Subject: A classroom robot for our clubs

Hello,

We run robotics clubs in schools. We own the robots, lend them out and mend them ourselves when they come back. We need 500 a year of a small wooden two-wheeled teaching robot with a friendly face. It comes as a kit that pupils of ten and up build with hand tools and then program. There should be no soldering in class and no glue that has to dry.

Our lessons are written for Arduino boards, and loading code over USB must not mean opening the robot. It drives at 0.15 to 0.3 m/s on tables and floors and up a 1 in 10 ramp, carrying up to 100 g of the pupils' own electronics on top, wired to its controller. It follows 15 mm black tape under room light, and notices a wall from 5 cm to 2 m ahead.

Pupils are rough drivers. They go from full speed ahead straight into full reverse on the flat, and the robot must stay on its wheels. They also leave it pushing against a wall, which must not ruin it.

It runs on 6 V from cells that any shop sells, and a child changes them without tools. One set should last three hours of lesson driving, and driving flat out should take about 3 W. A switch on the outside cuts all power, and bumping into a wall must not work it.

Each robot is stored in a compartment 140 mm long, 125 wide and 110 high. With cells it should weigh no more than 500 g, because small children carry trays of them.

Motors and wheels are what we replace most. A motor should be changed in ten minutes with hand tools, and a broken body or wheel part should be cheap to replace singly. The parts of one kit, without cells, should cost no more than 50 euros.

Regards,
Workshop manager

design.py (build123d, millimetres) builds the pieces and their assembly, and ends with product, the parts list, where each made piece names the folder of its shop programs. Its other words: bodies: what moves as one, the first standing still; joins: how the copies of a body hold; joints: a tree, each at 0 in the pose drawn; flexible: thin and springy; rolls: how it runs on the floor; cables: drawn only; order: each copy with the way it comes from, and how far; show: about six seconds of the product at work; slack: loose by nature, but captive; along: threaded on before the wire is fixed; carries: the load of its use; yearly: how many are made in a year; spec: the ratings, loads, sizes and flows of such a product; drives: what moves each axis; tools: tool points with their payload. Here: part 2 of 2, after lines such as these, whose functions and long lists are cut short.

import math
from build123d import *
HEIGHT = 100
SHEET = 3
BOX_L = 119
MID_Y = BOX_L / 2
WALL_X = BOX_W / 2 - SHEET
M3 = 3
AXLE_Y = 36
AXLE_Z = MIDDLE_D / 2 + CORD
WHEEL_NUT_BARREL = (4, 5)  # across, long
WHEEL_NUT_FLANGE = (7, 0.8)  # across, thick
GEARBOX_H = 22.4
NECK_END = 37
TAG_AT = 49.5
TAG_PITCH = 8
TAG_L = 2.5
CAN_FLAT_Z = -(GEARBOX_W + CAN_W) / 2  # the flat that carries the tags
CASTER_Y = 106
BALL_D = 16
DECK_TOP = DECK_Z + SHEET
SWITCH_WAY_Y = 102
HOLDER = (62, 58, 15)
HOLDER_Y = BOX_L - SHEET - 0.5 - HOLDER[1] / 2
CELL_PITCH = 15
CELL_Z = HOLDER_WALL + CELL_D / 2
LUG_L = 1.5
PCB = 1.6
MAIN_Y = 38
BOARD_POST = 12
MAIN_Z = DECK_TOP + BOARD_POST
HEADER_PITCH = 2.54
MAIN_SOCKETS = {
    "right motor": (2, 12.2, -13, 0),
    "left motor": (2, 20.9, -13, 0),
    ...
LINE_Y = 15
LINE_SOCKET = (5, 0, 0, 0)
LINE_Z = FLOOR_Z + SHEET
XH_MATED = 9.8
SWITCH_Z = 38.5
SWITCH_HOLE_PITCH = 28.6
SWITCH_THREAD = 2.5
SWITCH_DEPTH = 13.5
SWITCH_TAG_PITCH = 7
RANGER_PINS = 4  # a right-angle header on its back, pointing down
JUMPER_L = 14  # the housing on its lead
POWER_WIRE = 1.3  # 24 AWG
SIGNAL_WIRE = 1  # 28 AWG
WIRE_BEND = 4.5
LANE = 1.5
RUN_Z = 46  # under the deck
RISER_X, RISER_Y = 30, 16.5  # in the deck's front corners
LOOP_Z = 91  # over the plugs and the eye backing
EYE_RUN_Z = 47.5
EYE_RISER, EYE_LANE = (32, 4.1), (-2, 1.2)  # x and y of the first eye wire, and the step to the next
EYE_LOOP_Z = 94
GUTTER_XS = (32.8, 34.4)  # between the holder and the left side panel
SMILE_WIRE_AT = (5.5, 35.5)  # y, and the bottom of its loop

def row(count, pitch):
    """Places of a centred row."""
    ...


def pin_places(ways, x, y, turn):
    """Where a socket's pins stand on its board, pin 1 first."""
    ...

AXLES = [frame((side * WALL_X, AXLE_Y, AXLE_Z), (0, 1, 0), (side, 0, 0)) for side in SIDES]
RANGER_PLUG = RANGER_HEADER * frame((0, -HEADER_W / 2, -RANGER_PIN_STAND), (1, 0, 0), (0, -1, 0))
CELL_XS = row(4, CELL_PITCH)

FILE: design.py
# ---------------------------------------------------------------- Wiring


def wire(d, colour, *corners):
    """A wire inside the box, along straights between the corners, each bent round at WIRE_BEND."""
    points = [Vector(corner) for corner in corners]
    ways = [(b - a).normalized() for a, b in zip(points, points[1:])]
    through = [(points[0], ways[0])]
    for corner, before, after in zip(points[1:], ways, ways[1:]):
        back = WIRE_BEND * math.tan(math.radians(before.get_angle(after)) / 2)
        through += [(corner - before * back, before), (corner + after * back, after)]
    through.append((points[-1], ways[-1]))
    return {"d": d, "finish": f"{colour} plastic", "through": [["frame", [round(v, 2) for v in at], [round(v, 3) for v in way]] for at, way in through]}


def into_plug(socket, pin, z=LOOP_Z):
    """The last two corners of a wire: over a plug on the main board at z, and down into it."""
    x, y = pin_places(*MAIN_SOCKETS[socket])[pin - 1]
    return (x, MAIN_Y + y, z), (x, MAIN_Y + y, MAIN_Z + PCB + XH_MATED)


def battery_wires():
    """Plus runs along the left side, down to the switch and back; minus crosses under the main board. Both rise at its left edge."""
    lug_x, lug_y, lug_z = CELL_XS[-1], HOLDER_Y - HOLDER[1] / 2 - LUG_L, DECK_TOP + CELL_Z
    tag_x, tag_y = SWITCH_TAG_PITCH / 2, BOX_L - SHEET - SWITCH_DEPTH
    inner, outer = GUTTER_XS
    out_y, back_y, back_z = SWITCH_WAY_Y + 2 * LANE, SWITCH_WAY_Y - 2 * LANE, DECK_TOP + 2 * LANE
    near_y, far_y = tag_y - 5 * LANE, tag_y - 7 * LANE  # the loop lets the rear panel come away
    plus_y, minus_y = MAIN_Y + 5 * LANE, MAIN_Y + 2 * LANE
    return [
        wire(POWER_WIRE, "red", (lug_x, lug_y, lug_z), (lug_x, plus_y, lug_z), (inner, plus_y, lug_z), (inner, out_y, lug_z),
             (inner, out_y, SWITCH_Z), (CELL_PITCH, near_y, SWITCH_Z), (tag_x, near_y, SWITCH_Z), (tag_x, tag_y, SWITCH_Z)),
        wire(POWER_WIRE, "red", (-tag_x, tag_y, SWITCH_Z), (-tag_x, far_y, SWITCH_Z), (CELL_PITCH, far_y, SWITCH_Z), (outer, back_y, SWITCH_Z),
             (outer, back_y, back_z), (outer, plus_y, back_z), (outer, plus_y, LOOP_Z), *into_plug("battery", 1)),
        wire(POWER_WIRE, "black", (-lug_x, lug_y, lug_z), (-lug_x, minus_y, lug_z), (outer, minus_y, lug_z), (outer, minus_y, LOOP_Z), *into_plug("battery", 3)),
    ]


def motor_wire(lane, colour, n, tag, socket, pin):
    """From one tag of motor n inward, forward through the clip in one of four lanes, and up through the deck's left front corner."""
    start = (AXLES[n - 1] * Pos(TAG_AT, tag * TAG_PITCH / 2, CAN_FLAT_Z - TAG_L)).position
    x, turn_y, rise_y = -row(4, LANE)[lane], AXLE_Y - GEARBOX_H / 2 - (lane + 1) * LANE, RISER_Y - lane * LANE
    return wire(POWER_WIRE, colour, start, (x, start.Y, start.Z), (x, AXLE_Y + NECK_END, RUN_Z), (x, turn_y, RUN_Z),
                (RISER_X, rise_y, RUN_Z), (RISER_X, rise_y, LOOP_Z), *into_plug(socket, pin))


def line_wire(pin, lane=None):
    """From the line board's plug up through the deck's right front corner, untied. Ground has no lane: it hangs in a loop behind the smile."""
    x, plug_z = pin_places(*LINE_SOCKET)[pin - 1][0], LINE_Z + PCB + XH_MATED
    if lane is None:
        (y, z), over, colour = SMILE_WIRE_AT, LOOP_Z + LANE, "#3fae7a"
        run = (x, LINE_Y, RUN_Z), (x, y, RUN_Z), (x, y, z)
    else:
        y, z, over, colour = RISER_Y - lane * LANE, RUN_Z + (lane - 1) * SIGNAL_WIRE, LOOP_Z, "black"
        run = ((x, LINE_Y, z),)
    return wire(SIGNAL_WIRE, colour, (x, LINE_Y, plug_z), *run, (-RISER_X, y, z), (-RISER_X, y, over), *into_plug("line", pin, over))


def eye_wire(pin, colour):
    """From the plug under the ranger, along the face above the smile, up the left front corner, and over the other leads to its socket."""
    start = (RANGER_PLUG * Pos(row(RANGER_PINS, HEADER_PITCH)[pin - 1], 0, JUMPER_L)).position
    x, y = (first + (pin - 1) * step for first, step in zip(EYE_RISER, EYE_LANE))
    return wire(SIGNAL_WIRE, colour, start, (start.X, start.Y, EYE_RUN_Z), (start.X + start.Y - y, y, EYE_RUN_Z), (x, y, EYE_RUN_Z),
                (x, y, EYE_LOOP_Z), *into_plug("eyes", pin, EYE_LOOP_Z))


# ---------------------------------------------------------------- Product


def copies(piece, first, last, step=1):
    return [f"{piece}-{k}" for k in range(first, last + 1, step)]


def put(names, way, travel):
    return {"put": [names] if isinstance(names, str) else names, "from": list(way), "travel": travel}


ABOVE, BELOW, FRONT, REAR, LEFT, RIGHT = (0, 0, 1), (0, 0, -1), (0, -1, 0), (0, 1, 0), (1, 0, 0), (-1, 0, 0)


def wheel_copies(n):
    singles = [f"{piece}-{n}" for piece in ("Output shaft", "Hub", "Inner disc", "Middle disc", "Tyre", "Outer disc", "Axle screw")]
    return singles + copies("Wheel screw", 2 * n - 1, 2 * n) + copies("Wheel nut", 2 * n - 1, 2 * n)


def side_steps(panel, n, out, inward):
    """A side panel with its gearmotor."""
    return [
        {"put": [panel]},
        put([f"Gearbox-{n}", f"Motor-{n}", f"Output shaft-{n}"], inward, 20),
        put(copies("Motor screw", 2 * n - 1, 2 * n), out, 30),
        put(copies("Wave washer", 2 * n - 1, 2 * n), inward, 10),
        put(copies("Nut", 11 + 2 * n, 12 + 2 * n), inward, 10),
    ]


def wheel_steps(n, out, inward):
    """The two nuts are pressed into the hub, and their barrels locate the inner disc; the screws line up the other two."""
    return [
        {"put": [f"Hub-{n}"]},
        put(copies("Wheel nut", 2 * n - 1, 2 * n), inward, 10),
        *[put(f"{piece}-{n}", out, 15) for piece in ("Inner disc", "Middle disc", "Tyre", "Outer disc")],
        put(copies("Wheel screw", 2 * n - 1, 2 * n), out, 20),
    ]


def t_slot_steps(first, way, screws=None):
    """Four nuts into their pockets, and four screws into them: short ones, if no others are named."""
    screws = screws or copies("Short screw", first, first + 3)
    return [put(copies("Nut", first, first + 3, 2), LEFT, 10), put(copies("Nut", first + 1, first + 3, 2), RIGHT, 10), put(screws, way, 25)]


def tapped(length, x=0):
    return {"male": False, "d": M3, "pitch": 0.5, "from": [x, 0, 0], "to": [x, 0, length]}


def xh(name, ways, colour):
    """The socket and the plug of one kind of lead."""
    return {f"{name} {piece}": {"bought": f"JST XH {part}, 3 A", "material": "PA6", "finish": f"{colour} plastic", "grams": round(0.1 * (ways + 1), 1)}
            for piece, part in (("socket", f"header B{ways}B-XH-A"), ("plug", f"plug XHP-{ways}"))}


def plywood(folder):
    return {"folder": folder, "material": "plywood", "finish": "plywood"}


GEARMOTOR = "TT gear motor 48:1, 6 V 1.2 A at stall, 200 rpm, brushed, with suppression capacitor"
CASTER = "ball caster, 16 mm steel ball, 20 high"
RANGER_NAME = "HC-SR04 ultrasonic distance sensor module 5 V"
NANO_NAME = "Arduino Nano controller module 5 V 16 MHz"
HOLDER_NAME = "battery holder 4 x AA, 6 V 2.4 Ah"
RANGER_COPIES = ["Ranger board-1", "Ranger header-1", *copies("Eye can", 1, 2), *copies("Eye mesh", 1, 2)]
MAIN_SOCKET_COPIES = ["Power socket-1", *copies("Motor socket", 1, 2), "Eye socket-1", "Line socket-1", *copies("Socket strip", 1, 2), "Digital header-1", "Analog header-1"]
HOLDER_COPIES = ["Battery holder-1", *copies("Cell bridge", 1, 3), "Plus terminal-1", "Minus terminal-1"]

product = {
    "name": "Wooden two-wheel teaching robot",
    "yearly": 500,
    "pieces": {
        "Floor panel": plywood("floor_panel"),
        "Side panel": plywood("side_panel"),
        "Right side panel": plywood("right_side_panel"),
        "Face panel": plywood("face_panel"),
        "Bumper layer": plywood("bumper_layer"),
        "Bumper front": plywood("bumper_front"),
        "Rear panel": plywood("rear_panel"),
        "Lid": plywood("lid"),
        "Deck": plywood("deck"),
        "Caster pad": plywood("caster_pad"),
        "Eye backing": plywood("eye_backing"),
        "Line hood": plywood("line_hood"),
        "Hub": plywood("hub"),
        "Inner disc": plywood("inner_disc"),
        "Middle disc": plywood("middle_disc"),
        "Outer disc": plywood("outer_disc"),
        "Main board": {"folder": "main_board", "material": "FR4", "finish": "green"},
        "Line board": {"folder": "line_board", "material": "FR4", "finish": "green"},
        "Tyre": {"bought": "round-cord tyre ring 65 x 3, stretched onto 69", "material": "silicone", "finish": "#d6c818 rubber", "grams": 1.8},
        "Gearbox": {"bought": GEARMOTOR, "material": "ABS", "finish": "yellow plastic", "grams": 12},
        "Motor": {"bought": GEARMOTOR, "material": "steel DC01", "finish": "zinc steel", "grams": 16},
        "Output shaft": {"bought": GEARMOTOR, "material": "acetal (POM)", "finish": "white plastic", "grams": 2},
        "Caster cup": {"bought": CASTER, "material": "PA6", "finish": "black plastic", "grams": 4},
        "Caster ball": {"bought": CASTER, "material": "bearing steel 100Cr6", "finish": "chrome", "grams": 16.8},
        "Ranger board": {"bought": RANGER_NAME, "material": "FR4", "finish": "blue plastic", "grams": 4},
        "Ranger header": {"bought": RANGER_NAME, "material": "PA6", "finish": "black plastic", "grams": 0.3},
        "Eye can": {"bought": RANGER_NAME, "material": "aluminium 5052-H32", "finish": "aluminium", "grams": 1.8},
        "Eye mesh": {"bought": RANGER_NAME, "material": "ABS", "finish": "black plastic", "grams": 0.3},
        "Ranger plug": {"bought": "jumper plug 1 x 4, female, 2.54 pitch, 1 A", "material": "PA6", "finish": "black plastic", "grams": 0.5},
        "Battery holder": {"bought": HOLDER_NAME, "material": "PP", "finish": "black plastic", "grams": 12},
        "Cell bridge": {"bought": HOLDER_NAME, "material": "spring steel", "finish": "nickel", "grams": 0.7, "flexible": True},
        "Plus terminal": {"bought": HOLDER_NAME, "material": "brass C260", "finish": "nickel", "grams": 0.3},
        "Minus terminal": {"bought": HOLDER_NAME, "material": "spring steel", "finish": "nickel", "grams": 0.4, "flexible": True},
        "Cell": {"bought": "CELL AA", "grams": 23},
        "Switch": {"bought": "panel slide switch, on-off, 3 A, tapped M3", "material": "steel DC01", "finish": "zinc steel", "grams": 6,
                   "threads": [tapped(-SWITCH_THREAD, x) for x in row(2, SWITCH_HOLE_PITCH)]},
        "Controller": {"bought": NANO_NAME, "material": "FR4", "finish": "blue plastic", "grams": 5.5},
        "Socket strip": {"bought": "female header 1 x 15, 2.54 pitch", "material": "PA6", "finish": "black plastic", "grams": 1.1},
        "Digital header": {"bought": "female header 1 x 8, 2.54 pitch", "material": "PA6", "finish": "black plastic", "grams": 0.6},
        "Analog header": {"bought": "female header 1 x 6, 2.54 pitch", "material": "PA6", "finish": "black plastic", "grams": 0.4},
        "USB socket": {"bought": NANO_NAME, "material": "brass C260", "finish": "nickel", "grams": 0.7},
        **xh("Motor", 2, "white"),
        **xh("Power", 3, "white"),
        **xh("Eye", 4, "white"),
        **xh("Line", 5, "black"),
        "Button screw": {"bought": "ISO7380 M3x8", "finish": "zinc steel"},
        "Short screw": {"bought": "ISO7045 M3x10", "finish": "zinc steel"},
        "Wheel screw": {"bought": "ISO7045 M3x12", "finish": "zinc steel"},
        "Motor screw": {"bought": "ISO10642 M3x25", "finish": "zinc steel"},
        "Bumper screw": {"bought": "ISO10642 M3x20", "finish": "zinc steel"},
        "Axle screw": {"bought": "TAPPING 2.2x9.5", "finish": "zinc steel"},
        "Nut": {"bought": "ISO4032 M3", "finish": "zinc steel"},
        "Wheel nut": {"bought": "flanged insert nut M3 x 5, knurled, press-in, tapped through", "material": "brass C360", "finish": "brass",
                      "threads": [{**tapped(-WHEEL_NUT_BARREL[1]), "from": [0, 0, WHEEL_NUT_FLANGE[1]]}]},
        "Ranger screw": {"bought": "ISO7045 M1.6x12", "finish": "zinc steel"},
        "Ranger nut": {"bought": "ISO4032 M1.6", "finish": "zinc steel"},
        "Ranger spacer": {"bought": "nylon spacer 4 x 2, 6 long", "material": "PA6", "finish": "white plastic"},
        "Wave washer": {"bought": "DIN137 M3", "finish": "zinc steel"},
        "Board post": {"bought": "hex standoff M3 x 12, female both ends", "material": "brass C360", "finish": "brass", "threads": [tapped(BOARD_POST)]},
        "Wire clip": {"bought": "self-adhesive wire clip 14 x 14", "material": "PA6", "finish": "black plastic"},
    },
    "bodies": {"frame": ["Floor panel-1"], "left wheel": wheel_copies(1), "right wheel": wheel_copies(2), "caster ball": ["Caster ball-1"]},
    "joins": [
        *[["Lid-1", panel, "rests"] for panel in ("Side panel-1", "Right side panel-1", "Face panel-1", "Rear panel-1")],
        ["Wire clip-1", "Deck-1", "glue"],
        *[[f"Hub-{n}", f"Output shaft-{n}", "press"] for n in (1, 2)],
        *[[nut, f"Hub-{n}", "press"] for n in (1, 2) for nut in copies("Wheel nut", 2 * n - 1, 2 * n)],
        *[[cell, "Battery holder-1", "snap"] for cell in copies("Cell", 1, 4)],
        *[[socket, "Main board-1", "solder"] for socket in MAIN_SOCKET_COPIES],
        ["Line socket-2", "Line board-1", "solder"],
        # Controller and plugs come off by hand: their sprung contacts hold them, and on the XH a detent too
        *[["Controller-1", strip, "press"] for strip in copies("Socket strip", 1, 2)],
        *[[f"{lead} plug-1", f"{lead} socket-1", "press"] for lead in ("Power", "Eye")],
        *[[f"{lead} plug-{n}", f"{lead} socket-{n}", "press"] for lead in ("Motor", "Line") for n in (1, 2)],
        ["Ranger plug-1", "Ranger header-1", "press"],
    ],
    "joints": [
        {"name": "left wheel", "type": "hinge", "on": "frame", "moves": "left wheel", "at": [WALL_X, AXLE_Y, AXLE_Z], "axis": [1, 0, 0]},
        {"name": "right wheel", "type": "hinge", "on": "frame", "moves": "right wheel", "at": [-WALL_X, AXLE_Y, AXLE_Z], "axis": [1, 0, 0]},
        {"name": "caster", "type": "ball", "on": "frame", "moves": "caster ball", "at": [0, CASTER_Y, BALL_D / 2], "axis": [1, 0, 0], "slack": True},
    ],
    "drives": [{"joint": joint, "by": [f"Gearbox-{n}", f"Output shaft-{n}"], "rated": 0.025, "peak": 0.037, "speed": 1200} for n, joint in ((1, "left wheel"), (2, "right wheel"))],
    "rolls": {"along": list(FRONT), "wheels": [["left wheel", "Tyre-1"], ["right wheel", "Tyre-2"], ["caster.turn", "Caster ball-1"]]},
    "tools": [{"on": "Lid-1", "at": [0, MID_Y, HEIGHT], "payload_kg": 0.1}],
    "carries": [{"on": ["Lid-1"], "newtons": 1}],
    # Rails
    #   Battery: four AA cells, 6 V, 2.5 A at most. One lead: plus through the slide switch, then both poles to J1; on the board resettable
    #     fuse F1 (holds 2 A, trips by 3.5 A) against shorts, and Q1 against reversed cells. The switch cuts the cells from everything, the drives too.
    #   VM: 6 V, and 4 on spent cells; to the motor driver U3 (DRV8848, 0.67 A a side), to the boost, and to a servo on J6 (0.8 A).
    #   +5V: boost U2 (MT3608, 5.6 V from 2.5 V in), then regulator U1 (MIC5219); 0.08 A for the Arduino Nano and both sensors,
    #     0.07 A to spare on J6 and J7. USB feeds this rail alone.
    # Loads
    #   Right motor: driver side A (D11, D6), J2; left motor: side B (D3, D5), J3; two 24 AWG wires each. A7 and A6 read their currents.
    #     The limit holds a stalled motor to 2.2 W, under a third of what it would take. U4 (ATtiny13A, programmed with the board) reads
    #     the currents too: after 2 s over 0.5 A on either side it puts the driver to sleep for 4 s.
    #   Eyes: trigger D2, echo D4, J4, four 28 AWG wires, red on the module's VCC pin.
    #   Line board: emitters D13, receivers A0 and A1, J5, five 28 AWG wires.
    #   Free for add-ons, whose jumper wires leave through the lid's slots: D7 to D10 and D12 on J6; A2 to A5, with I2C, on J7.
    #   No brakes, encoders or fans.
    "cables": [
        *battery_wires(),
        motor_wire(0, "red", 1, 1, "left motor", 2),
        motor_wire(1, "black", 1, -1, "left motor", 1),
        motor_wire(2, "red", 2, 1, "right motor", 2),
        motor_wire(3, "black", 2, -1, "right motor", 1),
        *[eye_wire(pin, colour) for pin, colour in enumerate(("red", "yellow", "orange", "black"), 1)],
        *[line_wire(pin, lane) for pin, lane in enumerate((0, 1, 2, None, 3), 1)],
    ],
    # Motors and battery holder come with their leads soldered on, the holder with the switch in its lead, which is laid in the deck's open
    # notch before the left side closes it. While the floor is still off, the switch is screwed on and the motors' leads are pressed into
    # the clip; their plugs, and the line board's as the floor goes on, pass up through the deck's front corners. No lead is tied.
    # The eye lead is laid round the deck's front edge before the face goes on.
    # For service, cells, controller and the plug of every lead lie under the lid. The floor carries only caster and line board,
    # and opens the way to the motors: one comes out after its axle screw, four floor screws and its own two.
    "order": [
        {"put": ["Deck-1"]},
        put("Wire clip-1", BELOW, 10),
        {"group": "eyes", "steps": [
            {"put": RANGER_COPIES},
            put(copies("Ranger screw", 1, 4), FRONT, 25),
            put(copies("Ranger spacer", 1, 4), REAR, 15),
            put("Eye backing-1", REAR, 10),
            put(copies("Ranger nut", 1, 4), REAR, 10),
            put("Ranger plug-1", BELOW, 20),
        ]},
        put("@eyes", ABOVE, 10),
        put(copies("Nut", 21, 22), REAR, 10),
        put(copies("Short screw", 13, 14), BELOW, 15),
        put(HOLDER_COPIES, ABOVE, 20),
        put(copies("Button screw", 1, 2), ABOVE, 25),
        put(copies("Nut", 23, 24), BELOW, 10),
        put(copies("Board post", 1, 4), ABOVE, 15),
        put(copies("Button screw", 5, 8), BELOW, 15),
        {"group": "main board", "steps": [{"put": ["Main board-1"]}, put(MAIN_SOCKET_COPIES, ABOVE, 15)]},
        put("@main board", ABOVE, 25),
        put(copies("Button screw", 9, 12), ABOVE, 25),
        put(["Controller-1", "USB socket-1"], ABOVE, 15),
        {"group": "left side", "steps": side_steps("Side panel-1", 1, LEFT, RIGHT)},
        put("@left side", LEFT, 35),
        {"group": "right side", "steps": side_steps("Right side panel-1", 2, RIGHT, LEFT)},
        put("@right side", RIGHT, 35),
        put("Rear panel-1", REAR, 15),
        *t_slot_steps(5, REAR),
        {"put": ["Switch-1"], "path": [[0, -6, 0], [0, 0, -25]]},
        put(copies("Button screw", 3, 4), REAR, 15),
        put("Face panel-1", FRONT, 15),
        put(copies("Bumper layer", 1, 3, 2), FRONT, 15),
        put(copies("Bumper layer", 2, 4, 2), FRONT, 15),
        put(copies("Bumper front", 1, 2), FRONT, 15),
        *t_slot_steps(9, FRONT, copies("Bumper screw", 1, 4)),
        {"group": "line board", "steps": [{"put": ["Line board-1"]}, put("Line socket-2", ABOVE, 10)]},
        {"group": "floor", "steps": [
            {"put": ["Floor panel-1"]},
            put("Caster pad-1", BELOW, 15),
            put(["Caster cup-1", "Caster ball-1"], BELOW, 20),
            put(copies("Short screw", 9, 10), BELOW, 15),
            put(copies("Nut", 17, 18), ABOVE, 10),
            put("Line hood-1", ABOVE, 10),
            put("@line board", ABOVE, 20),
            put(copies("Short screw", 11, 12), BELOW, 15),
            put(copies("Nut", 19, 20), ABOVE, 15),
            put("Line plug-2", ABOVE, 12),
        ]},
        put("@floor", BELOW, 25),
        *t_slot_steps(1, BELOW),
        put(["Power plug-1", *copies("Motor plug", 1, 2), "Eye plug-1", "Line plug-1"], ABOVE, 35),
        {"group": "left wheel", "steps": wheel_steps(1, LEFT, RIGHT)},
        put("@left wheel", LEFT, 25),
        put("Axle screw-1", LEFT, 20),
        {"group": "right wheel", "steps": wheel_steps(2, RIGHT, LEFT)},
        put("@right wheel", RIGHT, 25),
        put("Axle screw-2", RIGHT, 20),
        put(copies("Cell", 1, 4), ABOVE, 50),
        put("Lid-1", ABOVE, 25),
    ],
    "show": [
        {"move": {"roll": 240}, "seconds": 1.6},
        {"move": {"roll": 280}, "seconds": 0.8},
        {"move": {"roll": 60}, "seconds": 1.6},
        {"move": {"roll": 400}, "seconds": 2},
    ],
    "spec": {"grams": 440, "size": [None, None, HEIGHT], "volts": 6, "watts": 3, "run_hours": 3},
}
